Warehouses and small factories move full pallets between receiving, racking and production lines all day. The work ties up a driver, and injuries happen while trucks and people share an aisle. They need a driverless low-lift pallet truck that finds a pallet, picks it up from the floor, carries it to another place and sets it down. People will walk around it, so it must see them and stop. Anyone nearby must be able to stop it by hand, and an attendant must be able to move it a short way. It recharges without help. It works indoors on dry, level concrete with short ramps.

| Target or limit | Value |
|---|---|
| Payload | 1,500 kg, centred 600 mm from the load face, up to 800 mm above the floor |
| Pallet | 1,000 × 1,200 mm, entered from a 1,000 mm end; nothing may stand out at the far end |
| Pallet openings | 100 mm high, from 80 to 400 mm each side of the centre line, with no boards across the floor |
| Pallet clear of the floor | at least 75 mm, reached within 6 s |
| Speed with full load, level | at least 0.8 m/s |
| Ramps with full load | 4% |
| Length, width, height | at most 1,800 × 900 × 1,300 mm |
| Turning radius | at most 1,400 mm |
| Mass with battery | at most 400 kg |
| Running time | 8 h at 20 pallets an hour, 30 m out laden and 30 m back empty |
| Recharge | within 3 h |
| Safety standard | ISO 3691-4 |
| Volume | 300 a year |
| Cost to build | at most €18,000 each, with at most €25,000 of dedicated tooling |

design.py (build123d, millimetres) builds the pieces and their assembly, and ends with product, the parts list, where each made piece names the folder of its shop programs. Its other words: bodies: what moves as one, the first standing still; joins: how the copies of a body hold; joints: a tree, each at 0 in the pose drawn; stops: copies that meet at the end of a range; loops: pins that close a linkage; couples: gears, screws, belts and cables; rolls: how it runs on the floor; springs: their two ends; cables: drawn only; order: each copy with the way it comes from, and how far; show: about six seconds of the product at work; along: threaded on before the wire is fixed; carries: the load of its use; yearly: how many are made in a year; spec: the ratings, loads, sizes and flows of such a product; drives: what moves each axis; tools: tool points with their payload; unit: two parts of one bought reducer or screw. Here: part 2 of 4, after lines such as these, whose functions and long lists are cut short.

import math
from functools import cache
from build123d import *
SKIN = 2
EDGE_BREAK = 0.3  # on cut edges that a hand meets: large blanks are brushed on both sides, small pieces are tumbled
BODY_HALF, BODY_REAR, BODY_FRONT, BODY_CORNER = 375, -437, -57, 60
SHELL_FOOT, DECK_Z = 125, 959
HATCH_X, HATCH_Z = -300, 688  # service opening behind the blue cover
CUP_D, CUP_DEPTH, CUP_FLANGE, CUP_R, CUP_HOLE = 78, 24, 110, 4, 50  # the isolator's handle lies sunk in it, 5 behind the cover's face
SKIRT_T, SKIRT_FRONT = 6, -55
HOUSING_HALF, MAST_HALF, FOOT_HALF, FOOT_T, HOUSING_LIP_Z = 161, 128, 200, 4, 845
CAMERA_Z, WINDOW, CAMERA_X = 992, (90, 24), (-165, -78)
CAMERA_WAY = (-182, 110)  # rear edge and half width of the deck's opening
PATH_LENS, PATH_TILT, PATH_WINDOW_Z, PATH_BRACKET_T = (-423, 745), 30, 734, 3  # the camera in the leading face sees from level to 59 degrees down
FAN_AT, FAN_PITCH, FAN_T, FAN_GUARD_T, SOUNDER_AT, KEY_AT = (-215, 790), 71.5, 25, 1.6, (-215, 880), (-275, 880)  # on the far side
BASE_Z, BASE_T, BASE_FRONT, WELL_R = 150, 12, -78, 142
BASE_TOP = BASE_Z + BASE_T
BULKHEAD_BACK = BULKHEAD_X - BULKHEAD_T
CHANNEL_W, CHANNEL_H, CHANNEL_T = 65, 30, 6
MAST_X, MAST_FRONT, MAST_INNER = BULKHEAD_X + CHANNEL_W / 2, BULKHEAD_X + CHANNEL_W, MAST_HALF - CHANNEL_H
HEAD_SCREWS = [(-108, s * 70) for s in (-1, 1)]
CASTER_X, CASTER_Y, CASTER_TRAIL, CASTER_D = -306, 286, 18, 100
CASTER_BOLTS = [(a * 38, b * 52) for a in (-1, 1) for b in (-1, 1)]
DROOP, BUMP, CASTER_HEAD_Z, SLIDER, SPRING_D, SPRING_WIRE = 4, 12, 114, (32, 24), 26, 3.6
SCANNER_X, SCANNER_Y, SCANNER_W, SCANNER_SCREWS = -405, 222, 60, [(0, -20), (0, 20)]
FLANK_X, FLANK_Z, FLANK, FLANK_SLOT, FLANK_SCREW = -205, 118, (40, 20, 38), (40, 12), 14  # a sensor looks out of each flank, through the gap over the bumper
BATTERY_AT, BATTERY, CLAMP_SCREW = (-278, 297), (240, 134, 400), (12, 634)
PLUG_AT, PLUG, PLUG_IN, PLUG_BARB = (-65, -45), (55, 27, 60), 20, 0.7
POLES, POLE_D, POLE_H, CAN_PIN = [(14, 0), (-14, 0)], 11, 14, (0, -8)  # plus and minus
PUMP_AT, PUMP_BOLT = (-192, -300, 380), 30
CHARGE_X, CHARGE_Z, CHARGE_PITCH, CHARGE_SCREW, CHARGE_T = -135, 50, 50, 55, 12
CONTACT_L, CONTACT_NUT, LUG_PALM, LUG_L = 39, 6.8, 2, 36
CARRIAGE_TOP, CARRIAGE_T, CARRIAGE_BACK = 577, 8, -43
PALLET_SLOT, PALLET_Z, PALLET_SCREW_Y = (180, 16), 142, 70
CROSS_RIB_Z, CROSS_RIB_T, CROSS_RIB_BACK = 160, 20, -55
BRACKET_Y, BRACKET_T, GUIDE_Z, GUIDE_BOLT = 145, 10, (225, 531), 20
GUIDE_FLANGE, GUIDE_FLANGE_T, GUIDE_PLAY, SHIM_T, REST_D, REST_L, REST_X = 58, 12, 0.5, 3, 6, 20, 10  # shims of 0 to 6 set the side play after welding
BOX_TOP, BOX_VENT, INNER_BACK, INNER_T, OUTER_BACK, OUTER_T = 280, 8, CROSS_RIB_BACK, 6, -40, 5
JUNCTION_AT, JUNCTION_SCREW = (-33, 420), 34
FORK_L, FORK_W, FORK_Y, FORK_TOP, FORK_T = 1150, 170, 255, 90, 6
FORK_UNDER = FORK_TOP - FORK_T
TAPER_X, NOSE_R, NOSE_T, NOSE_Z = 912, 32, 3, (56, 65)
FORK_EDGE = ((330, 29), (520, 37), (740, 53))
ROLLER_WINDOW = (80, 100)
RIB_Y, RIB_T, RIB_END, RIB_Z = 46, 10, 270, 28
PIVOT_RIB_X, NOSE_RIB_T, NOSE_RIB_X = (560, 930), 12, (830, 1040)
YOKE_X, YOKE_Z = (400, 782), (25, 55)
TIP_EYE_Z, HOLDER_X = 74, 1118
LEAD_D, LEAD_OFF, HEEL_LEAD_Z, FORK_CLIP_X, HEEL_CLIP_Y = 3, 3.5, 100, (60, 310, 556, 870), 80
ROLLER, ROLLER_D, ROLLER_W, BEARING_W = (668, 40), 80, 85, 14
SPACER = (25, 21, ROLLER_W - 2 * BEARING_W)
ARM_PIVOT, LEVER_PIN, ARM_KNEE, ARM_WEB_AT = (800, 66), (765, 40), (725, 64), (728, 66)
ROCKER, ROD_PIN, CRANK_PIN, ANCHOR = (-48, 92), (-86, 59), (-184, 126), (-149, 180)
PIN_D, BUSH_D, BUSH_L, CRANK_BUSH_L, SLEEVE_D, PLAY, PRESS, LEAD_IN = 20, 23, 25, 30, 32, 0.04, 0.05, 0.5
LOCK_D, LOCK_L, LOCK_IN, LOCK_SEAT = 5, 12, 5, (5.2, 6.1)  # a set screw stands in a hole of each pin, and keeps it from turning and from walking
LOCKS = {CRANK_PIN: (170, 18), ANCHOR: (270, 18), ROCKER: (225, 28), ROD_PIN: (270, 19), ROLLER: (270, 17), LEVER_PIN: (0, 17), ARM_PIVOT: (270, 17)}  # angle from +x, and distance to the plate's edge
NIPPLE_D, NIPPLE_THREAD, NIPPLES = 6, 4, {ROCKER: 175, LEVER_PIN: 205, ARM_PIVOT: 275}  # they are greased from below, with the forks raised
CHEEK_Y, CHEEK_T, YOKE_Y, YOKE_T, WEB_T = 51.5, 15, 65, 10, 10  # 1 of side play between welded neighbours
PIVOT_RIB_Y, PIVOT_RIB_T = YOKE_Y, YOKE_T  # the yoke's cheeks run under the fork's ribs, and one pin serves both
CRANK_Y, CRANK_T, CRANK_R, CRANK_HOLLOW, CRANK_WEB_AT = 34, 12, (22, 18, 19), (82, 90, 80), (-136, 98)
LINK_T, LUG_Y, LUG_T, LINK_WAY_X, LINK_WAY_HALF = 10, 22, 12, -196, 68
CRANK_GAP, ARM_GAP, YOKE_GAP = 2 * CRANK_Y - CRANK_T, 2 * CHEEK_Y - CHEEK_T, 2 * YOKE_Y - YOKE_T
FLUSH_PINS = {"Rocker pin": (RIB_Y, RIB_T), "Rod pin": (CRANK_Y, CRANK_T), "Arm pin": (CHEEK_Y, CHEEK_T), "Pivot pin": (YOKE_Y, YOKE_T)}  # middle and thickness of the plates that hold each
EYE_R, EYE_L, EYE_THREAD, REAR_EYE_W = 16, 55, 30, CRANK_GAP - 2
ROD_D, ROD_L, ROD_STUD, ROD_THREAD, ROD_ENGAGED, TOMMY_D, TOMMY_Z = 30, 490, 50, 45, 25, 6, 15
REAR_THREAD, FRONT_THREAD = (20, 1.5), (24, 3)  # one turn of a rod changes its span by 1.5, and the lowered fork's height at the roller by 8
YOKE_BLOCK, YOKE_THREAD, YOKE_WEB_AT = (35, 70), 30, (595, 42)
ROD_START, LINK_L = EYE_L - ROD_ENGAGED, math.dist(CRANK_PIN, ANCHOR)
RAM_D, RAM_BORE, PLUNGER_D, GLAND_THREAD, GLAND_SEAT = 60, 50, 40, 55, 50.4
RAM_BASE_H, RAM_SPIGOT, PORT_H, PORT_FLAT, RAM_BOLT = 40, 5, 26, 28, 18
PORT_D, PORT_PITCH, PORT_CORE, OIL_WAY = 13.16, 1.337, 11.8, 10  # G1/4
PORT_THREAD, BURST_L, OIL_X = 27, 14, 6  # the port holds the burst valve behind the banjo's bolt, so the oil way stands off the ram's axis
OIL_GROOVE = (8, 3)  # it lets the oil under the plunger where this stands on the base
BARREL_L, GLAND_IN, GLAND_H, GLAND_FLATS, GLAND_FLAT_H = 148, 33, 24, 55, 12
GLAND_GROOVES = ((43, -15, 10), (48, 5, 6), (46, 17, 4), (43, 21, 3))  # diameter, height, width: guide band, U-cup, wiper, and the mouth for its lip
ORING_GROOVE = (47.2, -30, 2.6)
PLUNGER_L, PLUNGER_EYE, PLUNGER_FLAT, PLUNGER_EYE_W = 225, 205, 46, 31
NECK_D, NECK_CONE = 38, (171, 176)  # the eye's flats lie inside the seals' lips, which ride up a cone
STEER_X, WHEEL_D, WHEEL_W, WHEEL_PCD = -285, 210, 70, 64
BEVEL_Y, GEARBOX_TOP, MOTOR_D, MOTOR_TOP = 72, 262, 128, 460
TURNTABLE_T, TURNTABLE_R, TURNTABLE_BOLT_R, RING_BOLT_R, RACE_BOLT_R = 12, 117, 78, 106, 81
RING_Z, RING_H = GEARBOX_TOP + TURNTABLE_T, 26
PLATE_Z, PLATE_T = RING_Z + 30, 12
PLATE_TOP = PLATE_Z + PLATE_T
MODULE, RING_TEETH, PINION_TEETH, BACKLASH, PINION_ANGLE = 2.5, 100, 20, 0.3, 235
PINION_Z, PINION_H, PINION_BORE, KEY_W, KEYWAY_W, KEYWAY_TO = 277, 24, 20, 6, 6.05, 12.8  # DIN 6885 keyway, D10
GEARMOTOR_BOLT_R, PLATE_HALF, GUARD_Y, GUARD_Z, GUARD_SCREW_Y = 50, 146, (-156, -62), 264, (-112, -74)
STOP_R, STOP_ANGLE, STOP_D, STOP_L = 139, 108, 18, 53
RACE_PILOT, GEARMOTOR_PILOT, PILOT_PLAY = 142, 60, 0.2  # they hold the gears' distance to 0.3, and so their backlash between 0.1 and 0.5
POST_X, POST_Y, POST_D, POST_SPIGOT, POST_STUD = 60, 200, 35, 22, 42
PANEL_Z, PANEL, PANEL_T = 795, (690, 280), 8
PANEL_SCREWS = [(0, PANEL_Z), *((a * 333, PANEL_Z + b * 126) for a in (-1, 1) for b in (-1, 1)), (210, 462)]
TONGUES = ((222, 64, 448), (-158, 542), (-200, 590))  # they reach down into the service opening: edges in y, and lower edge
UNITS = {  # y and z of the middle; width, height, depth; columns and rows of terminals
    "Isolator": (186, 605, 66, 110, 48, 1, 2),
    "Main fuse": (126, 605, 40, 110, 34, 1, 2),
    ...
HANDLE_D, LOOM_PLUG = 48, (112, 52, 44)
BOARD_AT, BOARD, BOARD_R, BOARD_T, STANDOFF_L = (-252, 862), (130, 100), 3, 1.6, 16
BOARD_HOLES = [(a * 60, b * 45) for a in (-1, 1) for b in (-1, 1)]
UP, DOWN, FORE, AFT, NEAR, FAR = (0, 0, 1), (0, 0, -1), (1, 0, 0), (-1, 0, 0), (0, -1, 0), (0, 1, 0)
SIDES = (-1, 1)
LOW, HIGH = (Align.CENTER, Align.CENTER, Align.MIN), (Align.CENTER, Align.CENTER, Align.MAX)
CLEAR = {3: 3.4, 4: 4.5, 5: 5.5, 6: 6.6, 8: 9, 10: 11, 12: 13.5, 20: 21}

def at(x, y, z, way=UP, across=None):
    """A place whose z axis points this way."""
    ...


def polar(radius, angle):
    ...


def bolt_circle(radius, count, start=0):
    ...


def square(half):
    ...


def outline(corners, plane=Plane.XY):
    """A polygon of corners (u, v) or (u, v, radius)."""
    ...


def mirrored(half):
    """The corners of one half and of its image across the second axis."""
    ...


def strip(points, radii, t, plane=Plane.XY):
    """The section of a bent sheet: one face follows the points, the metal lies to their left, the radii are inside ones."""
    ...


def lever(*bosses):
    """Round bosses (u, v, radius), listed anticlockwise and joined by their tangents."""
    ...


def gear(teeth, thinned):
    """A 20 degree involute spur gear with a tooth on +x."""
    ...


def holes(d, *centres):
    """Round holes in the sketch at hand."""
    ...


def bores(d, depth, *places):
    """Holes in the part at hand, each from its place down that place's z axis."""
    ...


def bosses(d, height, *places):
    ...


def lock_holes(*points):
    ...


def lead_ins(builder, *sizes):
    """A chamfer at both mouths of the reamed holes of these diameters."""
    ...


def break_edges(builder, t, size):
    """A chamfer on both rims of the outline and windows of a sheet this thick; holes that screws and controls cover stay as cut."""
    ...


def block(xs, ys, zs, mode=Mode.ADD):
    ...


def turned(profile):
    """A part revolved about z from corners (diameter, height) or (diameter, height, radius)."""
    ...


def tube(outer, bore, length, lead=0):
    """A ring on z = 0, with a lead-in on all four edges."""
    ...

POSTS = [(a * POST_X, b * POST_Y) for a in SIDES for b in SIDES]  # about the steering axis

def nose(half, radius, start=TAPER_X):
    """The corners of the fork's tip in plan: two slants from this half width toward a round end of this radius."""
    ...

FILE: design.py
@cache
def make_fork(edge_break=EDGE_BREAK):
    half, flat = FORK_W / 2, FORK_W / 2 - 2 * FORK_T
    heel, knee, toe = FORK_EDGE
    with BuildPart() as fork:
        extrude(strip([(half, heel[1]), (half, FORK_TOP), (-half, FORK_TOP), (-half, heel[1])], [FORK_T] * 2, FORK_T, Plane.YZ), amount=TAPER_X)
        extrude(outline([(heel[0], heel[1]), (*knee, 1500), (*toe, 400), (TAPER_X, NOSE_Z[0]), (TAPER_X, 0), (heel[0], 0)], Plane.XZ), amount=half, both=True, mode=Mode.SUBTRACT)
        with BuildSketch(Plane.XY.offset(FORK_TOP)):  # the tip lies 1 inside its band, for a corner weld that is ground round
            near, apex, far = nose(half - 1, NOSE_R - 1)
            add(outline([near, (*apex, NOSE_R - 1), far]))
            with Locations(*((TAPER_X, s * (flat + 10)) for s in SIDES)):
                Rectangle(2 * FORK_T, 21, mode=Mode.SUBTRACT)  # bend reliefs
        extrude(amount=-FORK_T)
        with BuildSketch(Plane.XY.offset(FORK_TOP)):
            with Locations((ROLLER[0] + 2, 0)):
                RectangleRounded(*ROLLER_WINDOW, 4)
        extrude(amount=-FORK_T, mode=Mode.SUBTRACT)
        with BuildSketch(Plane.XZ.offset(-half)):  # the arm's pin goes in through the far flange
            SlotCenterPoint((ARM_PIVOT[0], heel[1]), ARM_PIVOT, CLEAR[PIN_D])
        extrude(amount=FORK_T, mode=Mode.SUBTRACT)
        break_edges(fork, FORK_T, edge_break)
    return fork.part


NOSE_BAND = nose(FORK_W / 2, NOSE_R, TAPER_X + 1)  # the root gap of its butt welds to the fork's flanges


@cache
def make_nose_band():
    with BuildPart() as band:
        extrude(strip(NOSE_BAND, [NOSE_R - NOSE_T], NOSE_T, Plane.XY.offset(FORK_UNDER)), amount=NOSE_Z[0] - FORK_UNDER)
        extrude(outline([(TAPER_X, NOSE_Z[0]), (FORK_L + 1, NOSE_Z[1]), (FORK_L + 1, 0), (TAPER_X, 0)], Plane.XZ), amount=FORK_W, both=True, mode=Mode.SUBTRACT)
        bores(6, NOSE_T + 2, at(FORK_L + 1, 0, TIP_EYE_Z, FORE, NEAR))
    return band.part


@cache
def make_sensor_holder():
    with BuildPart() as holder:
        with BuildSketch(Plane.YZ.offset(HOLDER_X)):
            add(outline(mirrored([(12, NOSE_Z[1] - 1, 4), (12, FORK_UNDER)])))
            holes(8.5, (0, TIP_EYE_Z))  # the sensor is clamped between two nuts
        extrude(amount=FORK_T)
    return holder.part


@cache
def make_fork_rib(inner, edge_break=EDGE_BREAK):
    """It ties the fork's heel to the carriage, and carries the crank; its neck passes the guide's screws or, on the outer one, the shell."""
    (x, z), boss = ROCKER, LOCKS[ROCKER][1]
    rear, knee = x - boss, z - boss * math.tan(math.radians(22.5))
    back, neck, shoulder = (INNER_BACK - 5, CROSS_RIB_Z + 35, z + 50) if inner else (OUTER_BACK - 5, CROSS_RIB_Z, z + 15)
    with BuildPart() as rib:
        with BuildSketch(Plane.XZ):
            add(outline([(RIB_END, FORK_UNDER - 15, 4), (RIB_END, FORK_UNDER), (-CARRIAGE_T, FORK_UNDER), (-CARRIAGE_T, BOX_TOP), (back, BOX_TOP, 8), (back, neck, 60), (rear, shoulder, boss),
                         (rear, knee, boss - 8), (rear + knee - RIB_Z, RIB_Z, 20), (RIB_END - 110, RIB_Z, 100)]))
            holes(PIN_D, ROCKER)
        extrude(amount=RIB_T / 2, both=True)
        break_edges(rib, RIB_T, edge_break)
        lead_ins(rib, PIN_D)
        if not inner:
            lock_holes(ROCKER)
    return rib.part


@cache
def make_pivot_rib(edge_break=EDGE_BREAK):
    """It carries the arm, and bridges the roller's window and the nose band's welds."""
    (rear, front), (x, z), over_yoke = PIVOT_RIB_X, ARM_PIVOT, YOKE_Z[1] + 4
    with BuildPart() as rib:
        with BuildSketch(Plane.XZ):
            add(outline([(rear, FORK_UNDER), (rear, FORK_UNDER - 12, 4), (rear + 60, over_yoke, 50), (x - 17, over_yoke, 4), (x - 12, z - 17, 10), (x + 40, z - 17, 50), (front, NOSE_Z[0] + 2, 4), (front, FORK_UNDER)]))
            holes(PIN_D, ARM_PIVOT)
        extrude(amount=PIVOT_RIB_T / 2, both=True)
        break_edges(rib, PIVOT_RIB_T, edge_break)
        lead_ins(rib, PIN_D)
        lock_holes(ARM_PIVOT)
    return rib.part


@cache
def make_nose_rib():
    """It carries the fork's tip."""
    rear, front = NOSE_RIB_X
    with BuildPart() as rib:
        extrude(outline([(rear, FORK_UNDER), (rear, NOSE_Z[0], 8), (TAPER_X + 40, NOSE_Z[0], 200), (front, NOSE_Z[1], 8), (front, FORK_UNDER)], Plane.XZ), amount=NOSE_RIB_T / 2, both=True)
    return rib.part


# ================================================================ linkage
CLIP_GROOVE, CLIP_T = (19, 1.3), 1.2  # DIN 471, 20 x 1.2
PIN_END, END_PLAY = 5, 0.8  # the play at each circlip takes up the spread of a welded clevis


def pin_profile(grip):
    """From the middle to one end."""
    d, groove, end = PIN_D - PLAY, grip / 2 + END_PLAY, grip / 2 + PIN_END
    return [(d, groove), (CLIP_GROOVE[0], groove), (CLIP_GROOVE[0], groove + CLIP_GROOVE[1]), (d, groove + CLIP_GROOVE[1]), (d, end - 1), (d - 2, end), (0, end)]


def lock_seat(z):
    """The drilled hole in the pin at hand, on whose point the set screw bears."""
    d, tip = LOCK_SEAT
    with Locations(at(PIN_D / 2, 0, z, FORE)):
        add(turned([(0, 0), (d, 0), (d, 0.3 * d - tip), (0, -tip)]), mode=Mode.SUBTRACT)


@cache
def make_pin(grip, lock=None):
    half = pin_profile(grip)
    with BuildPart() as pin:
        add(turned([*half, *((d, -z) for d, z in half[::-1])]))
        if lock:
            lock_seat(lock)
    return pin.part


@cache
def make_flush_pin(name):
    """It ends flush with the two plates that hold it, and is locked in one of them."""
    lock, t = FLUSH_PINS[name]
    d, end = PIN_D - PLAY, lock + t / 2
    with BuildPart() as pin:
        add(turned([(0, end), (d - 2, end), (d, end - 1), (d, 1 - end), (d - 2, -end), (0, -end)]))
        lock_seat(lock)
    return pin.part


@cache
def make_sleeve(length):
    """The hub between two plates, which holds the grease between their bushes; its nipple points along +x."""
    with BuildPart() as sleeve:
        Cylinder(SLEEVE_D / 2, length)
        Hole(BUSH_D / 2)
        bores(NIPPLE_D, SLEEVE_D / 2, at(SLEEVE_D / 2, 0, 0, FORE))
    return sleeve.part


@cache
def make_crank_plate():
    """A bell crank: the links hold its long lever, and its short one pushes the rod. Its back is hollow, to pass under the bulkhead."""
    along, off, radius = CRANK_HOLLOW
    back = (Vector(CRANK_PIN) - ROCKER).normalized()
    with BuildPart() as plate:
        with BuildSketch(Plane.XZ):
            add(lever(*((*p, r) for p, r in zip((ROCKER, CRANK_PIN, ROD_PIN), CRANK_R))))
            holes(2 * radius, Vector(ROCKER) + back * along + Vector(back.Y, -back.X) * off)
            holes(BUSH_D, ROCKER)
            holes(PIN_D, CRANK_PIN, ROD_PIN)
        extrude(amount=CRANK_T / 2, both=True)
        lead_ins(plate, PIN_D, BUSH_D)
        lock_holes(CRANK_PIN, ROD_PIN)
    return plate.part


@cache
def make_web(length, width):
    """It is welded between two plates, and sets their distance."""
    with BuildPart() as web:
        with BuildSketch():
            Rectangle(length, width)
        extrude(amount=WEB_T / 2, both=True)
    return web.part


CRANK_WEB, ARM_WEB, YOKE_WEB = (40, CRANK_GAP), (30, ARM_GAP), (40, YOKE_GAP)


@cache
def make_link():
    with BuildPart() as link:
        with BuildSketch():
            add(lever((0, 0, 17), (LINK_L, 0, 17)))
            holes(BUSH_D, (0, 0), (LINK_L, 0))
        extrude(amount=LINK_T / 2, both=True)
        lead_ins(link, BUSH_D)
    return link.part


def eye_outline():
    with BuildSketch() as shape:
        Circle(EYE_R)
        Rectangle(EYE_L, 2 * EYE_R, align=(Align.MIN, Align.CENTER))
    return shape.sketch


@cache
def make_rod_eye():
    d, pitch = REAR_THREAD
    with BuildPart() as eye:
        with BuildSketch():
            add(eye_outline())
            holes(BUSH_D, (0, 0))
        extrude(amount=REAR_EYE_W / 2, both=True)
        lead_ins(eye, BUSH_D)
        bores(d, EYE_THREAD, at(EYE_L, 0, 0, FORE))
        bores(d - pitch, EYE_THREAD + 2 * pitch, at(EYE_L, 0, 0, FORE))
        bores(NIPPLE_D, EYE_R, at(0, EYE_R, 0, FAR))
    return eye.part


def rod_end(d, side):
    """From one tip of the rod to its shank."""
    tip = side * ROD_L / 2
    return [(d - 4, tip), (d, tip - side * 2), (d, tip - side * ROD_STUD), (ROD_D - 2, tip - side * ROD_STUD), (ROD_D, tip - side * (ROD_STUD + 1))]


@cache
def make_push_rod():
    with BuildPart() as rod:
        add(turned([(0, -ROD_L / 2), *rod_end(REAR_THREAD[0], -1), *rod_end(FRONT_THREAD[0], 1)[::-1], (0, ROD_L / 2)]))
        bores(TOMMY_D, ROD_D, at(ROD_D / 2, 0, TOMMY_Z, FORE), at(0, ROD_D / 2, -TOMMY_Z, FAR))  # for the bar that turns it
    return rod.part


@cache
def make_yoke_block():
    d, pitch = FRONT_THREAD
    core, depth = d - pitch, YOKE_THREAD + 2 * pitch
    with BuildPart() as nut:
        Box(YOKE_GAP, *YOKE_BLOCK, align=LOW)
        add(turned([(0, 0), (d, 0), (d, YOKE_THREAD), (core, YOKE_THREAD), (core, depth), (0, depth + 0.3 * core)]), mode=Mode.SUBTRACT)
    return nut.part


@cache
def make_yoke_cheek(edge_break=EDGE_BREAK):
    """It passes the roller, and pushes on the arm's lever pin; its nose shows under the fork."""
    (rear, front), (low, high) = YOKE_X, YOKE_Z
    with BuildPart() as cheek:
        with BuildSketch(Plane.XZ):
            add(outline([(rear, low + 4, 3), (ROLLER[0], low + 4, 500), (LEVER_PIN[0] - 20, low, 200), (front, low, 2), (front, high, 10), (PIVOT_RIB_X[0] + 60, high + 1, 200), (PIVOT_RIB_X[0] - 80, high + 12, 200), (rear, high + 14, 3)]))
            holes(PIN_D, LEVER_PIN)
        extrude(amount=YOKE_T / 2, both=True)
        break_edges(cheek, YOKE_T, edge_break)
        lead_ins(cheek, PIN_D)
        lock_holes(LEVER_PIN)
    return cheek.part


@cache
def make_arm_cheek():
    hub = SLEEVE_D / 2
    with BuildPart() as cheek:
        with BuildSketch(Plane.XZ) as shape:
            add(lever((*ROLLER, 17), (*ARM_KNEE, 17)))
            add(lever((*ARM_KNEE, 17), (*LEVER_PIN, hub), (*ARM_PIVOT, hub)))
            fillet(shape.vertices().sort_by_distance((ARM_KNEE[0], ARM_KNEE[1] - 20, 0))[0], 30)
            holes(BUSH_D, ARM_PIVOT, LEVER_PIN)
            holes(PIN_D, ROLLER)
        extrude(amount=CHEEK_T / 2, both=True)
        lead_ins(cheek, PIN_D, BUSH_D)
        lock_holes(ROLLER)
    return cheek.part


@cache
def make_load_roller():
    half = [(41, SPACER[2] / 2), (46.97, SPACER[2] / 2), (46.97, ROLLER_W / 2 - 0.5), (48, ROLLER_W / 2), (ROLLER_D, ROLLER_W / 2, 4)]  # seats for 6204 bearings
    return turned([*half, *((c[0], -c[1], *c[2:]) for c in half[::-1])])


@cache
def make_bearing_spacer():
    return tube(*SPACER)


# ================================================================ ram and power unit
RAM_BASE = [(0, 0), (RAM_D - 1, 0), (RAM_D, 0.5), (RAM_D, RAM_BASE_H), (RAM_BORE - 0.2, RAM_BASE_H), (RAM_BORE - 0.2, RAM_BASE_H + RAM_SPIGOT - 1), (RAM_BORE - 2.2, RAM_BASE_H + RAM_SPIGOT), (0, RAM_BASE_H + RAM_SPIGOT)]
GLAND_SCREW_L, GLAND_PITCH, GLAND_BORE, GLAND_CORE = 16, 1.5, PLUNGER_D + 0.2, 53.4
BARREL = [(RAM_BORE, 0), (RAM_D, 0), (RAM_D, BARREL_L), (GLAND_THREAD, BARREL_L), (GLAND_THREAD, BARREL_L - GLAND_SCREW_L - 1), (GLAND_THREAD + 0.4, BARREL_L - GLAND_SCREW_L - 1), (GLAND_THREAD + 0.4, BARREL_L - GLAND_SCREW_L - 4),
          (GLAND_CORE, BARREL_L - GLAND_SCREW_L - 4), (GLAND_SEAT, BARREL_L - GLAND_SCREW_L - 8), (GLAND_SEAT, BARREL_L - GLAND_IN - 2), (RAM_BORE, BARREL_L - GLAND_IN - 2)]
GLAND = [(GLAND_BORE, -GLAND_IN), (GLAND_SEAT - 1.1, -GLAND_IN), (GLAND_SEAT - 0.1, -GLAND_IN + 1), (GLAND_SEAT - 0.1, -GLAND_SCREW_L), (GLAND_THREAD - 2, -GLAND_SCREW_L), (GLAND_THREAD, 1 - GLAND_SCREW_L), (GLAND_THREAD, -3), (GLAND_THREAD - 2.4, -3), (GLAND_THREAD - 2.4, 0),
         (RAM_D, 0), (RAM_D, GLAND_H - 1), (RAM_D - 2, GLAND_H), (GLAND_BORE, GLAND_H)]
PLUNGER = [(0, 0), (RAM_BORE - 3, 0), (RAM_BORE - 1, 1), (RAM_BORE - 1, 10), (PLUNGER_D, 10), (PLUNGER_D, NECK_CONE[0]), (NECK_D, NECK_CONE[1]), (NECK_D, PLUNGER_L - 1), (NECK_D - 2, PLUNGER_L), (0, PLUNGER_L)]


@cache
def make_ram_base():
    with BuildPart() as base:
        add(turned(RAM_BASE))
        block((-RAM_D, -PORT_FLAT), (-RAM_D, RAM_D), (0, RAM_BASE_H), Mode.SUBTRACT)
        for d, depth, place in ((OIL_WAY, RAM_BASE_H + RAM_SPIGOT - PORT_H + 5, Pos(OIL_X, 0, RAM_BASE_H + RAM_SPIGOT)), (PORT_CORE, PORT_FLAT + OIL_X + 2, at(-PORT_FLAT, 0, PORT_H, AFT))):
            with Locations(place):
                add(turned([(0, 0), (d, 0), (d, -depth), (0, -depth - 0.3 * d)]), mode=Mode.SUBTRACT)
        block((OIL_X - OIL_GROOVE[0] / 2, OIL_X + OIL_GROOVE[0] / 2), (-RAM_D, RAM_D), (RAM_BASE_H + RAM_SPIGOT - OIL_GROOVE[1], RAM_BASE_H + RAM_SPIGOT), Mode.SUBTRACT)
        bores(PORT_D, PORT_THREAD, at(-PORT_FLAT, 0, PORT_H, AFT))
        bores(8, 15, *(at(0, s * RAM_BOLT, 0, DOWN) for s in SIDES))
        bores(6.8, 19, *(at(0, s * RAM_BOLT, 0, DOWN) for s in SIDES))
    return base.part


@cache
def make_ram_barrel():
    return turned(BARREL)


@cache
def make_burst_valve():
    """It shuts when oil leaves the ram too fast; its plate and spring are left out."""
    with BuildPart() as valve:
        add(tube(PORT_D, 6, BURST_L))
        block((-PORT_D, PORT_D), (-1, 1), (BURST_L - 2, BURST_L), Mode.SUBTRACT)  # for the screwdriver
    return valve.part

@cache
def make_ram_gland():
    with BuildPart() as gland:
        add(turned(GLAND))
        for d, z, width in GLAND_GROOVES:
            bores(d, width, (0, 0, z + width))
        with Locations((0, 0, ORING_GROOVE[1])):
            add(tube(RAM_D, ORING_GROOVE[0], ORING_GROOVE[2]), mode=Mode.SUBTRACT)
        for s in SIDES:
            block((-RAM_D, RAM_D), (s * GLAND_FLATS / 2, s * RAM_D), (GLAND_H - GLAND_FLAT_H, GLAND_H), Mode.SUBTRACT)
    return gland.part


@cache
def make_ram_plunger():
    with BuildPart() as plunger:
        add(turned(PLUNGER))
        for s in SIDES:
            block((-RAM_D, RAM_D), (s * PLUNGER_EYE_W / 2, s * RAM_D), (PLUNGER_L - PLUNGER_FLAT, PLUNGER_L), Mode.SUBTRACT)
        bores(PIN_D, PLUNGER_D, at(0, PLUNGER_D / 2, PLUNGER_EYE, FAR))
        lead_ins(plunger, PIN_D)
    return plunger.part


@cache
def make_gland_ring(k):
    """The guide band, the U-cup with its lips toward the oil, or the wiper with its lip outward."""
    d, _, width = GLAND_GROOVES[k]
    if k == 0:
        return tube(d, PLUNGER_D + 0.06, width - 0.3)
    lip = PLUNGER_D - 0.6 * (3 - k)
    if k == 2:
        (mouth, _, rise), heel = GLAND_GROOVES[3], PLUNGER_D + 1
        return turned([(heel, 0), (d + 0.4, 0), (d, width), (mouth - 0.4, width), (heel, width + rise), (lip, width + rise), (heel, width)])
    return turned([(lip, 0.3), (lip + 2.4, 0.3), ((d + PLUNGER_D) / 2, width / 2), (d - 1.6, 0.3), (d + 0.4, 0.3), (d, width), (PLUNGER_D + 0.2, width)])


@cache
def make_banjo(neck):
    """A G1/4 banjo with its hollow bolt: the sealing face at z = 0, the hose tail along +x."""
    with BuildPart() as banjo:
        add(turned([(0, -11), (PORT_D, -11), (PORT_D, 0), (19, 0), (19, neck - 8), (22, neck - 8), (22, neck + 8), (0, neck + 8)]))
        extrude(hexagon(19, neck + 8), amount=6)
        bosses(15, 34, at(0, 0, neck, FORE))
        bores(7, neck + 14, (0, 0, neck + 3))
        bores(7, 34, at(34, 0, neck, FORE))
    return banjo.part


PUMP_FACE, BLOCK_HALF = BULKHEAD_BACK - PUMP_AT[0], 30
MOTOR_EARS, TANK_EARS, EAR_T = [(s * 49, s * 41) for s in SIDES], [(s * 49, -s * 41) for s in SIDES], 6


def pump_flange(ears, bore, z):
    with BuildSketch(Plane.XY.offset(z)) as flange:
        add(lever((*ears[0], 8), (0, 0, 53)))
        add(lever((*ears[1], 8), (0, 0, 53)))
        holes(CLEAR[6], *ears)
        holes(bore, (0, 0))
    return flange.sketch


@cache
def make_valve_block():
    with BuildPart() as manifold:
        block((-58, PUMP_FACE), (-50, 50), (-BLOCK_HALF, BLOCK_HALF))
        bores(6, 14, *((*p, BLOCK_HALF) for p in MOTOR_EARS), *(at(*p, -BLOCK_HALF, DOWN) for p in TANK_EARS))
        bosses(36, 58, at(-58, -18, 0, AFT))  # lowering solenoid
        bosses(20, 22, at(-58, 26, 0, AFT))  # relief valve
        bores(10, 18, *(at(PUMP_FACE, s * PUMP_BOLT, 0, FORE) for s in SIDES))
        bores(PORT_D, 13, at(42, 50, 0, FAR))
    return manifold.part


@cache
def make_pump_motor():
    with BuildPart() as motor:
        extrude(pump_flange(MOTOR_EARS, 20, BLOCK_HALF), amount=EAR_T)
        add(turned([(0, BLOCK_HALF), (104, BLOCK_HALF), (104, 42), (114, 42), (114, 190, 8), (40, 190), (40, 198, 3), (0, 198)]))
        bosses(12, 24, *(at(-46, s * 22, 168, AFT) for s in SIDES))
    return motor.part


@cache
def make_oil_tank():
    with BuildPart() as tank:
        extrude(pump_flange(TANK_EARS, 99, -BLOCK_HALF), amount=-EAR_T)
        add(turned([(0, -170), (104, -170, 14), (104, -BLOCK_HALF), (99, -BLOCK_HALF), (99, -167.5, 11.5), (0, -167.5)]))
        bosses(24, 20, at(-50, 0, -52, AFT))  # filler and breather
    return tank.part


@cache
def make_guide_stub():
    """The flange plate and stub of a combined roller: the bolting face at z = 0."""
    t, reach = GUIDE_FLANGE_T, BRACKET_Y - SHIM_T - MAST_INNER - CHANNEL_T - GUIDE_PLAY
    with BuildPart() as stub:
        with BuildSketch():
            RectangleRounded(GUIDE_FLANGE, GUIDE_FLANGE, 5)
            holes(8, *square(GUIDE_BOLT))
        extrude(amount=t)
        add(turned([*((d, t + z) for d, z in ((0, 0), (40, 0), (40, 4), (30, 4), (30, 22), (40, 22), (40, 24), (18, 24))), (16, reach), (0, reach)]))
    return stub.part


@cache
def make_guide_shim():
    """A pack of distance plates, drawn as one; their slots open toward +y, so that they slip over the loosened screws."""
    with BuildPart() as shim:
        with BuildSketch():
            RectangleRounded(GUIDE_FLANGE, GUIDE_FLANGE, 5)
            for s in SIDES:
                add(lever((s * GUIDE_BOLT, -GUIDE_BOLT, CLEAR[8] / 2), (s * GUIDE_BOLT, GUIDE_FLANGE, CLEAR[8] / 2)), mode=Mode.SUBTRACT)
        extrude(amount=SHIM_T)
    return shim.part


@cache
def make_guide_roller():
    low, high = GUIDE_FLANGE_T + 4.1, GUIDE_FLANGE_T + 21.9
    return turned([(30.1, low), (52.5, low, 2), (52.5, high, 2), (30.1, high)])


# ================================================================ drive unit, about the steering axis on the floor
AXLE_Z = WHEEL_D / 2
AXLE = at(0, 0, AXLE_Z, FAR, FORE)
TURNTABLE_HOLES = bolt_circle(TURNTABLE_BOLT_R, 6)
RING_HOLES, RACE_HOLES, WHEEL_HOLES = bolt_circle(RING_BOLT_R, 8, 22.5), bolt_circle(RACE_BOLT_R, 8, 10), bolt_circle(WHEEL_PCD / 2, 5, 90)
PINION_AT = polar(MODULE * (RING_TEETH + PINION_TEETH) / 2, PINION_ANGLE)
GEARMOTOR_HOLES = [(PINION_AT[0] + u, PINION_AT[1] + v) for u, v in bolt_circle(GEARMOTOR_BOLT_R, 4, PINION_ANGLE + 45)]
STOP_PINS = [polar(STOP_R, 90 + s * STOP_ANGLE) for s in SIDES]
PHASE_POSTS, BRAKE_TOP = [polar(54, angle) for angle in (158, 180, 202)], MOTOR_TOP + 38


@cache
def make_drive_gearbox():
    head = WHEEL_D + 5
    with BuildPart() as case:
        with BuildSketch(Plane.XY.offset(head)):
            add(lever((0, 0, 90), (0, BEVEL_Y, 66)))
        extrude(amount=GEARBOX_TOP - 4 - head)
        bosses(180, 4, (0, 0, GEARBOX_TOP - 4))
        block((-34, 34), (44, 100), (AXLE_Z, head))
        with Locations(AXLE):
            add(turned([(0, 25), (84, 25), (84, 44), (154, 44, 8), (154, 100, 8), (76, 100), (76, 116, 4), (0, 116)]))
            add(turned([(0, 25), (62, 25), (62, 53), (54, 53), (54, 57), (138, 57), (138, 94), (62, 94), (62, 112), (0, 112)]), mode=Mode.SUBTRACT)
        with Locations((0, BEVEL_Y)):
            add(turned([(0, 160), (25.1, 160), (25.1, 222), (124, 222), (124, 242), (16.1, 242), (16.1, 253), (0, 253)]), mode=Mode.SUBTRACT)
        bores(28, GEARBOX_TOP - 221, (0, 0, GEARBOX_TOP))
        bores(8, 16, *((*p, GEARBOX_TOP) for p in TURNTABLE_HOLES))
    return case.part


@cache
def make_bevel_shaft():
    return turned([(0, 158), (17, 158), (21.6, 171), (21.6, 178), (25, 178), (25, 222.1), (119.6, 222.1), (119.6, 241.9), (16, 241.9), (16, 252), (0, 252)])


@cache
def make_drive_output():
    with BuildPart() as output:
        add(turned([(0, 0), (38, 0), (39.9, 1), (39.9, 10), (84, 10), (84, 24), (35, 24), (35, 53.1), (44, 53.1), (44, 83), (132, 83), (132, 93), (44, 93), (44, 93.9), (35, 93.9), (35, 111), (0, 111)]))
        bores(10, 14, *((*p, 24) for p in WHEEL_HOLES))
    return output.part


@cache
def make_output_bearing():
    return tube(62, 35.06, 18, 1)


@cache
def make_output_seal():
    return turned([(34, 0), (62, 0), (62, 7), (58, 7), (58, 2.5), (38, 2.5), (38, 6), (34, 6)])


@cache
def make_drive_motor():
    shield, stack = MOTOR_TOP - 20, MOTOR_TOP - 40
    with BuildPart() as motor:
        add(turned([(17.1, GEARBOX_TOP), (MOTOR_D + 1.8, GEARBOX_TOP), (MOTOR_D + 1.8, RING_Z), (MOTOR_D, RING_Z), (MOTOR_D, MOTOR_TOP, 3), (17.1, MOTOR_TOP), (17.1, shield), (112, shield), (112, stack), (71, stack), (71, 302), (112, 302), (112, 282), (17.1, 282)]))
        with Locations((0, 0, PLATE_TOP + 4)), PolarLocations(MOTOR_D / 2, 20):
            Box(7, 8, 120, align=LOW, mode=Mode.SUBTRACT)
        bosses(14, 18, *((*p, MOTOR_TOP) for p in PHASE_POSTS))
    return motor.part


@cache
def make_drive_rotor():
    above = [(70, -40), (26, -40), (26, -20.1), (17, -20.1), (17, 4), (70, 4), (70, 10), (12, 10), (12, 56), (0, 56)]
    return turned([(0, 222), (24, 222), (24, 242), (17, 242), (17, 282.1), (26, 282.1), (26, 302), (70, 302), *((d, MOTOR_TOP + z) for d, z in above)])


@cache
def make_drive_brake():
    with BuildPart() as brake:
        add(turned([(76, MOTOR_TOP), (86, MOTOR_TOP), (86, BRAKE_TOP, 2), (16, BRAKE_TOP), (16, MOTOR_TOP + 10.3), (76, MOTOR_TOP + 10.3)]))
        block((-8, 8), (40, 54), (MOTOR_TOP + 14, MOTOR_TOP + 24))  # hand release, to push a dead truck away
        bosses(8, 50, (0, 49, MOTOR_TOP + 24))
    return brake.part


@cache
def make_drive_encoder():
    return turned([(d, BRAKE_TOP + z, *r) for d, z, *r in ((12.1, 0), (56, 0), (56, 28, 3), (20, 28), (20, 36), (0, 36), (0, 20), (12.1, 20))])


@cache
def make_wheel_hub():
    with BuildPart() as hub:
        add(turned([(40, -2), (160, -2, 6), (160, -WHEEL_W / 2), (176, -WHEEL_W / 2), (176, WHEEL_W / 2), (160, WHEEL_W / 2), (160, 10, 6), (40, 10)]))
        bores(CLEAR[10], 12, *((*p, 10) for p in WHEEL_HOLES))
    return hub.part


@cache
def make_drive_tyre():
    return turned([(176, -WHEEL_W / 2), (WHEEL_D, -WHEEL_W / 2, 6), (WHEEL_D, WHEEL_W / 2, 6), (176, WHEEL_W / 2)])


@cache
def make_turntable():
    with BuildPart() as table:
        with BuildSketch() as shape:
            Circle(TURNTABLE_R)
            Rectangle(22, STOP_R + 7, align=(Align.CENTER, Align.MIN))  # stop lug, and target of the home switch
            fillet(shape.vertices().filter_by(lambda v: v.Y > TURNTABLE_R - 5), 3)
            holes(MOTOR_D + 2.2, (0, 0))
            holes(8, *RING_HOLES)
        extrude(amount=TURNTABLE_T)
        with Locations(*((*p, TURNTABLE_T) for p in TURNTABLE_HOLES)):
            CounterSinkHole(CLEAR[8] / 2, 9, counter_sink_angle=90)
    return table.part


@cache
def make_slewing_gear():
    with BuildPart() as ring:
        with BuildSketch():
            add(gear(RING_TEETH, 0), rotation=PINION_ANGLE)
        extrude(amount=RING_H)
        add(turned([(0, 0), (186.1, 0), (186.1, 10), (194.1, 14), (186.1, 18), (186.1, RING_H), (0, RING_H)]), mode=Mode.SUBTRACT)
        with Locations(*((*p, RING_H) for p in RING_HOLES)):
            CounterBoreHole(CLEAR[8] / 2, 7, 10)
    return ring.part


@cache
def make_slewing_race():
    top = PLATE_Z - RING_Z
    with BuildPart() as race:
        add(turned([(136, 4), (186, 4), (186, 10.1), (193.8, 14), (186, 17.9), (186, top), (RACE_PILOT, top), (RACE_PILOT, top + 3.5), (RACE_PILOT - 1, top + 4), (136, top + 4)]))
        bores(8, 18, *((*p, top) for p in RACE_HOLES))
    return race.part


@cache
def make_suspension_plate():
    """The drive hangs from it, unsprung, so that the wheel's grip grows with the load. Its two pilots set the steering gears' distance."""
    side, end = POST_X + 26, POST_Y + 26
    with BuildPart() as plate:
        with BuildSketch():
            add(outline([(PLATE_HALF, 70, 20), (side, end, 25), (-side, end, 25), (-PLATE_HALF, 70, 20), (-PLATE_HALF, -165, 20), (-side, -end, 25), (side, -end, 25), (PLATE_HALF, -70, 20)]))
            holes(RACE_PILOT + PILOT_PLAY, (0, 0))
            holes(CLEAR[8], *RACE_HOLES)
            holes(POST_SPIGOT, *POSTS)
            holes(GEARMOTOR_PILOT + PILOT_PLAY, PINION_AT)
            holes(6, *GEARMOTOR_HOLES)
            holes(STOP_D, *STOP_PINS)
            holes(12, (0, STOP_R))
        extrude(amount=PLATE_T)
        bores(5, 11, *(at(-PLATE_HALF, y, PLATE_T / 2, AFT) for y in GUARD_SCREW_Y))
        bores(4.2, 14, *(at(-PLATE_HALF, y, PLATE_T / 2, AFT) for y in GUARD_SCREW_Y))
    return plate.part


@cache
def make_gear_guard():
    """It keeps hands from the mesh of the pinion while the blue cover is off."""
    with BuildPart() as guard:
        extrude(strip([(-PLATE_HALF - SKIN, PLATE_TOP), (-PLATE_HALF - SKIN, GUARD_Z), (-54, GUARD_Z)], [SKIN], SKIN, Plane.XZ.offset(-GUARD_Y[1])), amount=GUARD_Y[1] - GUARD_Y[0])
        bores(2 * TURNTABLE_R + 8, SKIN, (0, 0, GUARD_Z + SKIN))
        bores(CLEAR[5], SKIN, *(at(-PLATE_HALF, y, PLATE_Z + PLATE_T / 2, FORE) for y in GUARD_SCREW_Y))
    return guard.part


POST_HALF = (PLATE_Z - BASE_TOP) / 2
POST_END = [(d, POST_HALF + z) for d, z in ((16, POST_STUD), (20, POST_STUD - 2), (20, 7), (POST_SPIGOT - 0.3, 6), (POST_SPIGOT - 0.3, 0), (POST_D, 0))]


@cache
def make_drive_post():
    half = [(0, POST_HALF + POST_STUD), *POST_END]
    return turned([*half, *((d, -z) for d, z in half[::-1])])


@cache
def make_stop_pin():
    with BuildPart() as pin:
        Cylinder(STOP_D / 2, STOP_L, align=HIGH)
    return pin.part


@cache
def make_steering_pinion():
    with BuildPart() as pinion:
        with BuildSketch():
            add(gear(PINION_TEETH, BACKLASH))
            holes(PINION_BORE, (0, 0))
        extrude(amount=PINION_H)
        lead_ins(pinion, PINION_BORE)
        block((0, KEYWAY_TO), (-KEYWAY_W / 2, KEYWAY_W / 2), (0, PINION_H), Mode.SUBTRACT)
    return pinion.part


@cache
def make_steering_gearbox():
    with BuildPart() as case:
        with BuildSketch():
            RectangleRounded(82, 82, 5)
            holes(CLEAR[6], *bolt_circle(GEARMOTOR_BOLT_R, 4, 45))
        extrude(amount=10)
        add(turned([(0, -3), (GEARMOTOR_PILOT - 1, -3), (GEARMOTOR_PILOT, -2.5), (GEARMOTOR_PILOT, 0), (80, 0), (80, 86, 2), (0, 86)]))
        add(turned([(0, -3), (25.1, -3), (25.1, 24), (62, 24), (62, 66), (15, 66), (15, 86), (0, 86)]), mode=Mode.SUBTRACT)
    return case.part


@cache
def make_steering_output():
    shoulder = PINION_Z + PINION_H - PLATE_TOP
    end = shoulder - PINION_H + 0.5
    with BuildPart() as output:
        add(turned([(0, end), (PINION_BORE - 1, end), (PINION_BORE - 0.01, end + 0.5), (PINION_BORE - 0.01, shoulder), (25, shoulder), (25, 24.1), (60, 24.1), (60, 65.9), (12.2, 65.9), (12.2, 46), (0, 46)]))
        block((KEYWAY_TO - KEY_W - 0.3, PINION_BORE), (0.015 - KEY_W / 2, KEY_W / 2 - 0.015), (end + 3, end + 21), Mode.SUBTRACT)
        bores(6, 18, at(0, 0, end, DOWN))
    return output.part


@cache
def make_pinion_key():
    with BuildPart() as key:
        block((KEYWAY_TO - KEY_W - 0.3, KEYWAY_TO - 0.3), (-KEY_W / 2, KEY_W / 2), (3.5, 21.5))
    return key.part


@cache
def make_steering_motor():
    with BuildPart() as motor:
        with BuildSketch(Plane.XY.offset(86)):
            RectangleRounded(60, 60, 7)
        extrude(amount=96)
        bosses(56, 28, (0, 0, 182))  # absolute encoder
        bosses(14, 10, *((0, s * 14, 210) for s in SIDES))
        add(turned([(0, 86), (14.1, 86), (14.1, 100), (31, 100), (31, 170), (10.1, 170), (10.1, 200), (0, 200)]), mode=Mode.SUBTRACT)
    return motor.part


@cache
def make_steering_rotor():
    return turned([(0, 48), (12, 48), (12, 66), (14, 66), (14, 100.1), (30, 100.1), (30, 169.9), (10, 169.9), (10, 198), (0, 198)])


@cache
def make_caster_plate():
    with BuildPart() as plate:
        with BuildSketch(Plane.XY.offset(BASE_Z)):
            RectangleRounded(100, 128, 10)
            holes(CLEAR[10], *CASTER_BOLTS)
        extrude(amount=-6)
        add(turned([(0, 119), (34, 119), (34, 124), (22, 124), (22, 130), (84, 130, 3), (84, BASE_Z - 6), (0, BASE_Z - 6)]))
    return plate.part


SLIDER_TOP = (CASTER_D + SLIDER[1]) / 2


@cache
def make_caster_swivel():
    """Its leg stands between the twin wheels; the window in it guides the slider, and ends its travel."""
    wide, low, high = SLIDER[0] / 2 + 0.1, SLIDER_TOP - SLIDER[1] - DROOP, SLIDER_TOP + BUMP
    with BuildPart() as swivel:
        with BuildSketch(Plane.XZ), Locations((-CASTER_TRAIL, 0)):
            add(outline(mirrored([(wide + 7, low - 7, 6), (wide + 7, CASTER_HEAD_Z)])))
            add(outline(mirrored([(wide, low), (wide, high), (SPRING_D / 2 + 0.5, high), (SPRING_D / 2 + 0.5, CASTER_HEAD_Z)])), mode=Mode.SUBTRACT)
        extrude(amount=14.8, both=True)
        add(turned([(0, CASTER_HEAD_Z), (88, CASTER_HEAD_Z), (88, 129.9, 3), (22.1, 129.9), (22.1, 124.1), (35, 124.1), (35, 118), (0, 118)]))
    return swivel.part


@cache
def make_caster_slider():
    with BuildPart() as slider:
        Box(SLIDER[0], 29.6, SLIDER[1])
        bores(15.1, 30, at(0, 15, 0, FAR))
    return slider.part


@cache
def make_caster_spring():
    return tube(SPRING_D, SPRING_D - 2 * SPRING_WIRE, CASTER_HEAD_Z - SLIDER_TOP)


@cache
def make_caster_hubs():
    half = [(15, 15), (78, 15), (78, 40), (66, 40), (62, 35), (34, 35), (30, 40), (0, 40)]
    return turned([*half, *((d, -z) for d, z in half[::-1])])


@cache
def make_caster_tyre():
    return turned([(78, -12.5), (CASTER_D, -12.5, 4), (CASTER_D, 12.5, 4), (78, 12.5)])


# ================================================================ electrics
def unit_holes(name):
    _, _, w, h, *_ = UNITS[name]
    return [(a * (w / 2 - 8), b * (h / 2 - 6)) for a in SIDES for b in SIDES if w > 100 or a == b]


def unit_terminals(name):
    """Their middles on the unit's face, row by row from the bottom, from the far side to the near."""
    _, _, w, h, _, columns, rows = UNITS[name]
    return [((i - (columns - 1) / 2) * (w - 6) / columns, (j - (rows - 1) / 2) * (h - 50) / (rows - 1)) for j in range(rows) for i in range(columns)]


@cache
def make_unit(name):
    """A flange-mounted switchgear or control unit with its terminals."""
    _, _, w, h, depth, *_ = UNITS[name]
    with BuildPart() as unit:
        with BuildSketch():
            RectangleRounded(w, h, 3)
            holes(CLEAR[4], *unit_holes(name))
        extrude(amount=3)
        with BuildSketch(Plane.XY.offset(3)):
            RectangleRounded(w - 2, h - 24, 12 if "contactor" in name else 3)
        extrude(amount=depth - 3)
        if "drive" in name or name == "Vision computer":  # cooling fins between the rows of terminals
            with Locations((0, 0, depth)), GridLocations(8, 0, int(w / 8) - 1, 1):
                Box(5, h - 80, 12, align=HIGH, mode=Mode.SUBTRACT)
        if name == "Isolator":  # its extension reaches through the floor of the blue cover's cup, to a handle that takes a padlock
            floor = PANEL_FACE - BODY_REAR - CUP_DEPTH
            bosses(36, 8, (0, 0, depth))
            bosses(20, floor - depth, (0, 0, depth))
            bosses(HANDLE_D, 10, (0, 0, floor - 6))
            block((-22, 22), (-5, 5), (floor + 4, floor + 21))
            bores(8, 10, at(12, 5, floor + 14, FAR))
        for point in unit_terminals(name):
            with Locations((*point, depth)):
                if UNITS[name][1] < PANEL_Z:
                    Cylinder(7, 8, align=LOW)
                else:
                    Box(15, 12, 8, align=LOW)
    return unit.part


@cache
def make_loom_plug():
    with BuildPart() as plug:
        with BuildSketch():
            RectangleRounded(*LOOM_PLUG[:2], 6)
        extrude(amount=LOOM_PLUG[2])
        fillet(plug.faces().sort_by(Axis.Z)[-1].edges(), 3)
        bosses(6, 4, *(at(a * 36, b * LOOM_PLUG[1] / 2, 8, (0, b, 0)) for a in SIDES for b in SIDES))  # for the locking levers
    return plug.part


UNIT_HOLES = [(y - u, z + v) for name, (y, z, *_) in UNITS.items() for u, v in unit_holes(name)]
STANDOFF_HOLES = [(BOARD_AT[0] - u, BOARD_AT[1] + v) for u, v in BOARD_HOLES]
PANEL_FACE = BULKHEAD_BACK - PANEL_T


@cache
def make_electronics_plate():
    side, low, top = PANEL[0] / 2, PANEL_Z - PANEL[1] / 2, PANEL_Z + PANEL[1] / 2
    (far, step, fuses), (near, switchgear), (inner, loom) = TONGUES
    corners = [(side, top), (-side, top), (-side, loom), (inner, loom), (inner, low), (near, low), (near, switchgear), (step, switchgear), (step, fuses), (far, fuses), (far, low), (side, low)]
    with BuildPart() as plate:
        with BuildSketch(Plane.YZ.offset(PANEL_FACE)):
            add(outline([(*c, 8) for c in corners]))
            holes(CLEAR[6], *PANEL_SCREWS)
            holes(4, *UNIT_HOLES)
            holes(4.2, *STANDOFF_HOLES)
        extrude(amount=PANEL_T)
    return plate.part


@cache
def make_io_board():
    with BuildPart() as board:
        with BuildSketch():
            RectangleRounded(*BOARD, BOARD_R)
            holes(3.2, *BOARD_HOLES)
        extrude(amount=BOARD_T)
    return board.part


@cache
def make_battery():
    with BuildPart() as battery:
        Box(*BATTERY, align=LOW)
        fillet(battery.edges(), 6)
        with Locations((*PLUG_AT, BATTERY[2])):  # its poles lie sunk in a shrouded socket
            Box(PLUG[0] + 0.4, PLUG[1] + 0.4, PLUG_IN, align=HIGH, mode=Mode.SUBTRACT)
            with Locations((0, 0, 8.1 - PLUG_IN)):
                Box(PLUG[0] + 3, 12, 5, align=HIGH, mode=Mode.SUBTRACT)
            bosses(POLE_D, POLE_H, *((*p, -PLUG_IN) for p in POLES))
        for z in (80, BATTERY[2] - 70):  # hand grips, to draw it out and to lift it
            block((-BATTERY[0] / 2, 22 - BATTERY[0] / 2), (-45, 45), (z, z + 30), Mode.SUBTRACT)
    return battery.part


@cache
def make_battery_plug():
    with BuildPart() as plug:
        with BuildSketch():
            RectangleRounded(*PLUG[:2], 3)
        extrude(amount=PLUG[2])
        end = PLUG[0] / 2  # the barbs of its two latches; their release tabs are left out
        extrude(outline(mirrored([(end, 4), (end + PLUG_BARB, 7), (end + PLUG_BARB, 8)]), Plane.XZ), amount=5, both=True)
        bores(POLE_D + 0.4, PLUG[2], *((*p, PLUG[2]) for p in POLES))
    return plug.part


@cache
def make_charging_block():
    with BuildPart() as insulator:
        with BuildSketch():
            RectangleRounded(2 * CHARGE_SCREW + 22, 44, 6)
            holes(8.2, *((s * CHARGE_PITCH / 2, 0) for s in SIDES))
            holes(CLEAR[5], *((s * CHARGE_SCREW, 0) for s in SIDES))
        extrude(amount=CHARGE_T)
    return insulator.part


CONTACT = [(0, -CONTACT_L), (6, -CONTACT_L), (8, 1 - CONTACT_L), (8, 0), (35, 0), (35, 4), (31, 6), (0, 6)]


@cache
def make_charging_contact():
    return turned(CONTACT)


@cache
def make_cable_lug():
    """Its palm lies on z = 0, and its barrel points along +x."""
    with BuildPart() as lug:
        with BuildSketch():
            Circle(8)
            Rectangle(18, 10, align=(Align.MIN, Align.CENTER))
            holes(8.4, (0, 0))
        extrude(amount=LUG_PALM)
        bosses(9, LUG_L - 14, at(14, 0, 5, FORE))
    return lug.part


CAMERA_EYE, CAMERA_FACE, CAMERA_SCREW = CAMERA_Z - DECK_Z - FOOT_T, 13, 30
CAMERA_HOLES = [(x, s * CAMERA_SCREW) for x in CAMERA_X for s in SIDES]
PATH_CAMERA = Location((PATH_LENS[0], 0, PATH_LENS[1]), (0, -PATH_TILT, 180)) * Pos(-CAMERA_FACE, 0, -CAMERA_EYE)
PATH_SCREWS = [PATH_CAMERA * at(0, s * CAMERA_SCREW, -PATH_BRACKET_T, DOWN) for s in SIDES]


@cache
def make_camera_bracket():
    """Welded inside the shell's leading face, where the blue cover hides the welds."""
    wall, foot, end = BODY_REAR + SKIN, PATH_CAMERA.position, (PATH_CAMERA * Pos(-14, 0)).position
    knee = foot.Z - (foot.X - wall) * math.tan(math.radians(PATH_TILT))
    with BuildPart() as bracket:
        extrude(strip([(end.X, end.Z), (wall, knee), (wall, HATCH_Z)], [PATH_BRACKET_T], PATH_BRACKET_T, Plane.XZ), amount=CAMERA_SCREW + 12, both=True)
        bores(CLEAR[4], PATH_BRACKET_T, *PATH_SCREWS)
    return bracket.part


@cache
def make_camera_plate():
    with BuildPart() as plate:
        with BuildSketch(Plane.XY.offset(DECK_Z)):
            add(outline([(CAMERA_WAY[0] + 3, -84, 5), (MAST_FRONT - 3, -84, 5), (MAST_FRONT - 3, 84, 5), (CAMERA_WAY[0] + 3, 84, 5)]))
            holes(CLEAR[5], *HEAD_SCREWS)
        extrude(amount=FOOT_T)
        with Locations(*(at(*p, DECK_Z, DOWN) for p in CAMERA_HOLES)):
            CounterSinkHole(CLEAR[4] / 2, 4.5, counter_sink_angle=90)
    return plate.part


@cache
def make_depth_camera():
    """It stands on z = 0 and looks along +x."""
    with BuildPart() as camera:
        block((-12, 12), (-40, 40), (0, CAMERA_EYE))
        with BuildSketch(Plane.YZ), Locations((0, CAMERA_EYE)):
            SlotOverall(104, 30)
        extrude(amount=CAMERA_FACE, both=True)
        bores(12, 1.5, *(at(CAMERA_FACE, y, CAMERA_EYE, FORE) for y in (-32, 0, 32)))
        bores(4, 9, *(at(0, s * CAMERA_SCREW, 0, DOWN) for s in SIDES))
    return camera.part


@cache
def make_scanner():
    with BuildPart() as scanner:
        with BuildSketch():
            RectangleRounded(SCANNER_W, SCANNER_W, 6)
        extrude(amount=50)
        add(turned([(0, 50), (56, 50), (50, 77), (52, 77), (52, 80, 1.5), (0, 80)]))
        bores(4, 11, *(at(*p, 0, DOWN) for p in SCANNER_SCREWS))
    return scanner.part


@cache
def make_flank_sensor():
    """It hangs from z = 0, and looks along +y."""
    with BuildPart() as sensor:
        Box(*FLANK, align=HIGH)
        fillet(sensor.edges().filter_by(Axis.Z), 2)
        bores(CLEAR[4], FLANK[2], *((s * FLANK_SCREW, 0, 0) for s in SIDES))
        bores(8, 1, *(at(s * 5, FLANK[1] / 2, FLANK_Z - BASE_Z, FAR) for s in SIDES))
    return sensor.part


@cache
def make_pallet_sensor():
    with BuildPart() as sensor:
        block((-40, -CARRIAGE_T - 1), (-95, 95), (PALLET_Z - 16, CROSS_RIB_Z))
        bores(5, 13, *((-26, s * PALLET_SCREW_Y, CROSS_RIB_Z) for s in SIDES))
    return sensor.part


@cache
def make_junction_box():
    with BuildPart() as box:
        with BuildSketch():
            RectangleRounded(44, 2 * JUNCTION_SCREW + 14, 4)
            holes(CLEAR[4], *((0, s * JUNCTION_SCREW) for s in SIDES))
        extrude(amount=3)
        with BuildSketch(Plane.XY.offset(3)):
            RectangleRounded(44, 54, 4)
        extrude(amount=33)
    return box.part


@cache
def make_barrel_sensor(d):
    """A threaded sensor with its face at z = 0, looking along -z."""
    return turned([(0, 0), (d - 1, 0), (d, 0.5), (d, 4.5 * d + 3), (d - 2, 4.5 * d + 3), (d - 2, 5 * d + 3), (0, 5 * d + 3)])


@cache
def make_grommet(slot, t):
    """For a slot in a plate that lies on z = 0."""
    with BuildPart() as grommet:
        for z, height, lip in ((-2, 2, 5), (0, t, 0), (t, 2, 5)):
            with BuildSketch(Plane.XY.offset(z)):
                SlotOverall(slot[0] + lip, slot[1] + lip)
                SlotOverall(slot[0] - 3, slot[1] - 3, mode=Mode.SUBTRACT)
            extrude(amount=height)
    return grommet.part


@cache
def make_lead_bush():
    return turned([(5, -SKIRT_T), (8 + PRESS, -SKIRT_T), (8 + PRESS, 0), (11, 0), (11, 1.5), (5, 1.5)])


@cache
def make_cable_clip():
    """It is bonded on z = 0, and holds a lead that runs along x."""
    with BuildPart() as clip:
        Box(16, 8, 1.2, align=LOW)
        bosses(6, 6, at(-3, 0, LEAD_OFF, FORE))
        bores(LEAD_D + 0.4, 6, at(3, 0, LEAD_OFF, FORE))
    return clip.part


@cache
def make_fan_guard():
    with BuildPart() as guard:
        with BuildSketch():
            for d in (76, 60, 44, 28, 12):
                Circle(d / 2 + 0.8)
                Circle(d / 2 - 0.8, mode=Mode.SUBTRACT)
            for angle in (45, 135):
                Rectangle(math.dist(*square(FAN_PITCH / 2)[::3]), 2.4, rotation=angle)
            with Locations(*square(FAN_PITCH / 2)):
                Circle(4)
            holes(CLEAR[4], *square(FAN_PITCH / 2))
        extrude(amount=FAN_GUARD_T)
    return guard.part


@cache
def make_fan():
    with BuildPart() as fan:
        with BuildSketch():
            RectangleRounded(80, 80, 4)
            holes(76, (0, 0))
            holes(4.4, *square(FAN_PITCH / 2))
        extrude(amount=FAN_T)
        bosses(34, 23, (0, 0, 2))
        with Locations((0, 0, 22)), PolarLocations(27, 4, 45):
            Box(24, 3, 3, align=LOW)
        with Locations((0, 0, 11)), PolarLocations(25.5, 7):
            Box(21, 18, 1.2, rotation=(40, 0, 0))
    return fan.part


# ================================================================ standard parts
def hexagon(across_flats, z=0):
    with BuildSketch(Plane.XY.offset(z)) as sketch:
        RegularPolygon(across_flats / 2, 6, major_radius=False)
    return sketch.sketch

@cache
def make_screw(standard, d, length):
    shank = [(0, -length), (d - 1, -length), (d, 0.5 - length)]
    if standard == "ISO4762":
        head, top, key = {3: 5.5, 4: 7, 5: 8.5, 6: 10, 8: 13, 10: 16, 12: 18}[d], d, {3: 2.5, 4: 3, 5: 4, 6: 5, 8: 6, 10: 8, 12: 10}[d]
        profile = [(d, 0), (head, 0), (head, 0.9 * d), (0.9 * head, d)]
    elif standard == "ISO7380":
        head, top, key = {4: 7.6, 5: 9.5, 6: 10.5}[d], 0.55 * d, {4: 2.5, 5: 3, 6: 4}[d]
        profile = [(d, 0), (head, 0), (head, 0.2 * top), (0.85 * head, 0.6 * top), (0.5 * head, top)]
    else:
        top, key = 0, {4: 2.5, 8: 5}[d]
        profile = [(d, -0.62 * d), (2.24 * d, 0)]
    with BuildPart() as screw:
        add(turned([*shank, *profile, (0, top)]))
        extrude(hexagon(key, top), amount=-0.55 * (top or 0.8 * d), mode=Mode.SUBTRACT)
    return screw.part


@cache
def make_hexagon_screw(d, length, across_flats, head):
    """ISO 4017: it is threaded up to its head."""
    with BuildPart() as screw:
        add(make_nut(d, across_flats, head))
        add(turned([(0, -length), (d - 1, -length), (d, 0.5 - length), (d, head), (0, head)]))
    return screw.part


@cache
def make_nut(d, across_flats, height):
    corner = across_flats / math.cos(math.radians(30))
    bevel = min(0.062 * across_flats, height / 4)
    with BuildPart() as nut:
        extrude(hexagon(across_flats), amount=height)
        add(turned([(d, 0), (across_flats - 0.1, 0), (corner + 0.1, bevel), (corner + 0.1, height - bevel), (across_flats - 0.1, height), (d, height)]), mode=Mode.INTERSECT)
    return nut.part


@cache
def make_lock_nut(d, across_flats, height, overall):
    with BuildPart() as nut:
        add(make_nut(d, across_flats, height))
        add(turned([(d, height), (0.94 * across_flats, height), (0.8 * across_flats, overall), (d, overall)]))
    return nut.part


@cache
def make_ring(outer, bore, length):
    """A washer, a standoff or a bearing ring."""
    return tube(outer, bore, length)


@cache
def make_bush(seat, shaft, length):
    """A wrapped bush as it is sold: over size for an H7 seat."""
    return tube(seat + PRESS, shaft + 0.04, length)


@cache
def make_rest_pin():
    """A spring pin as it is sold: over size for a drilled hole; its slit is left out."""
    d, length = REST_D, REST_L
    return turned([(0.6 * d, -length / 2), (d - 0.5, -length / 2), (d + PRESS, 1 - length / 2), (d + PRESS, length / 2 - 1), (d - 0.5, length / 2), (0.6 * d, length / 2)])


@cache
def make_set_screw():
    with BuildPart() as screw:
        add(turned([(0, -LOCK_L), (LOCK_D - 1.2, -LOCK_L), (LOCK_D, 0.6 - LOCK_L), (LOCK_D, 0), (0, 0)]))
        extrude(hexagon(LOCK_D / 2), amount=-3, mode=Mode.SUBTRACT)
    return screw.part


@cache
def make_grease_nipple():
    with BuildPart() as nipple:
        add(turned([(2, -NIPPLE_THREAD), (NIPPLE_D, -NIPPLE_THREAD), (NIPPLE_D, 3), (4.6, 4), (4.6, 5), (6.5, 6.5), (6.5, 7.5), (4, 9.5), (2, 9.5)]))
        extrude(hexagon(7), amount=3)
        Hole(1)
    return nipple.part


@cache
def make_clinch_nut():
    return turned([(6, -0.9), (8.7, -0.9), (8.7, 0), (11, 0), (11, 4), (6, 4)])
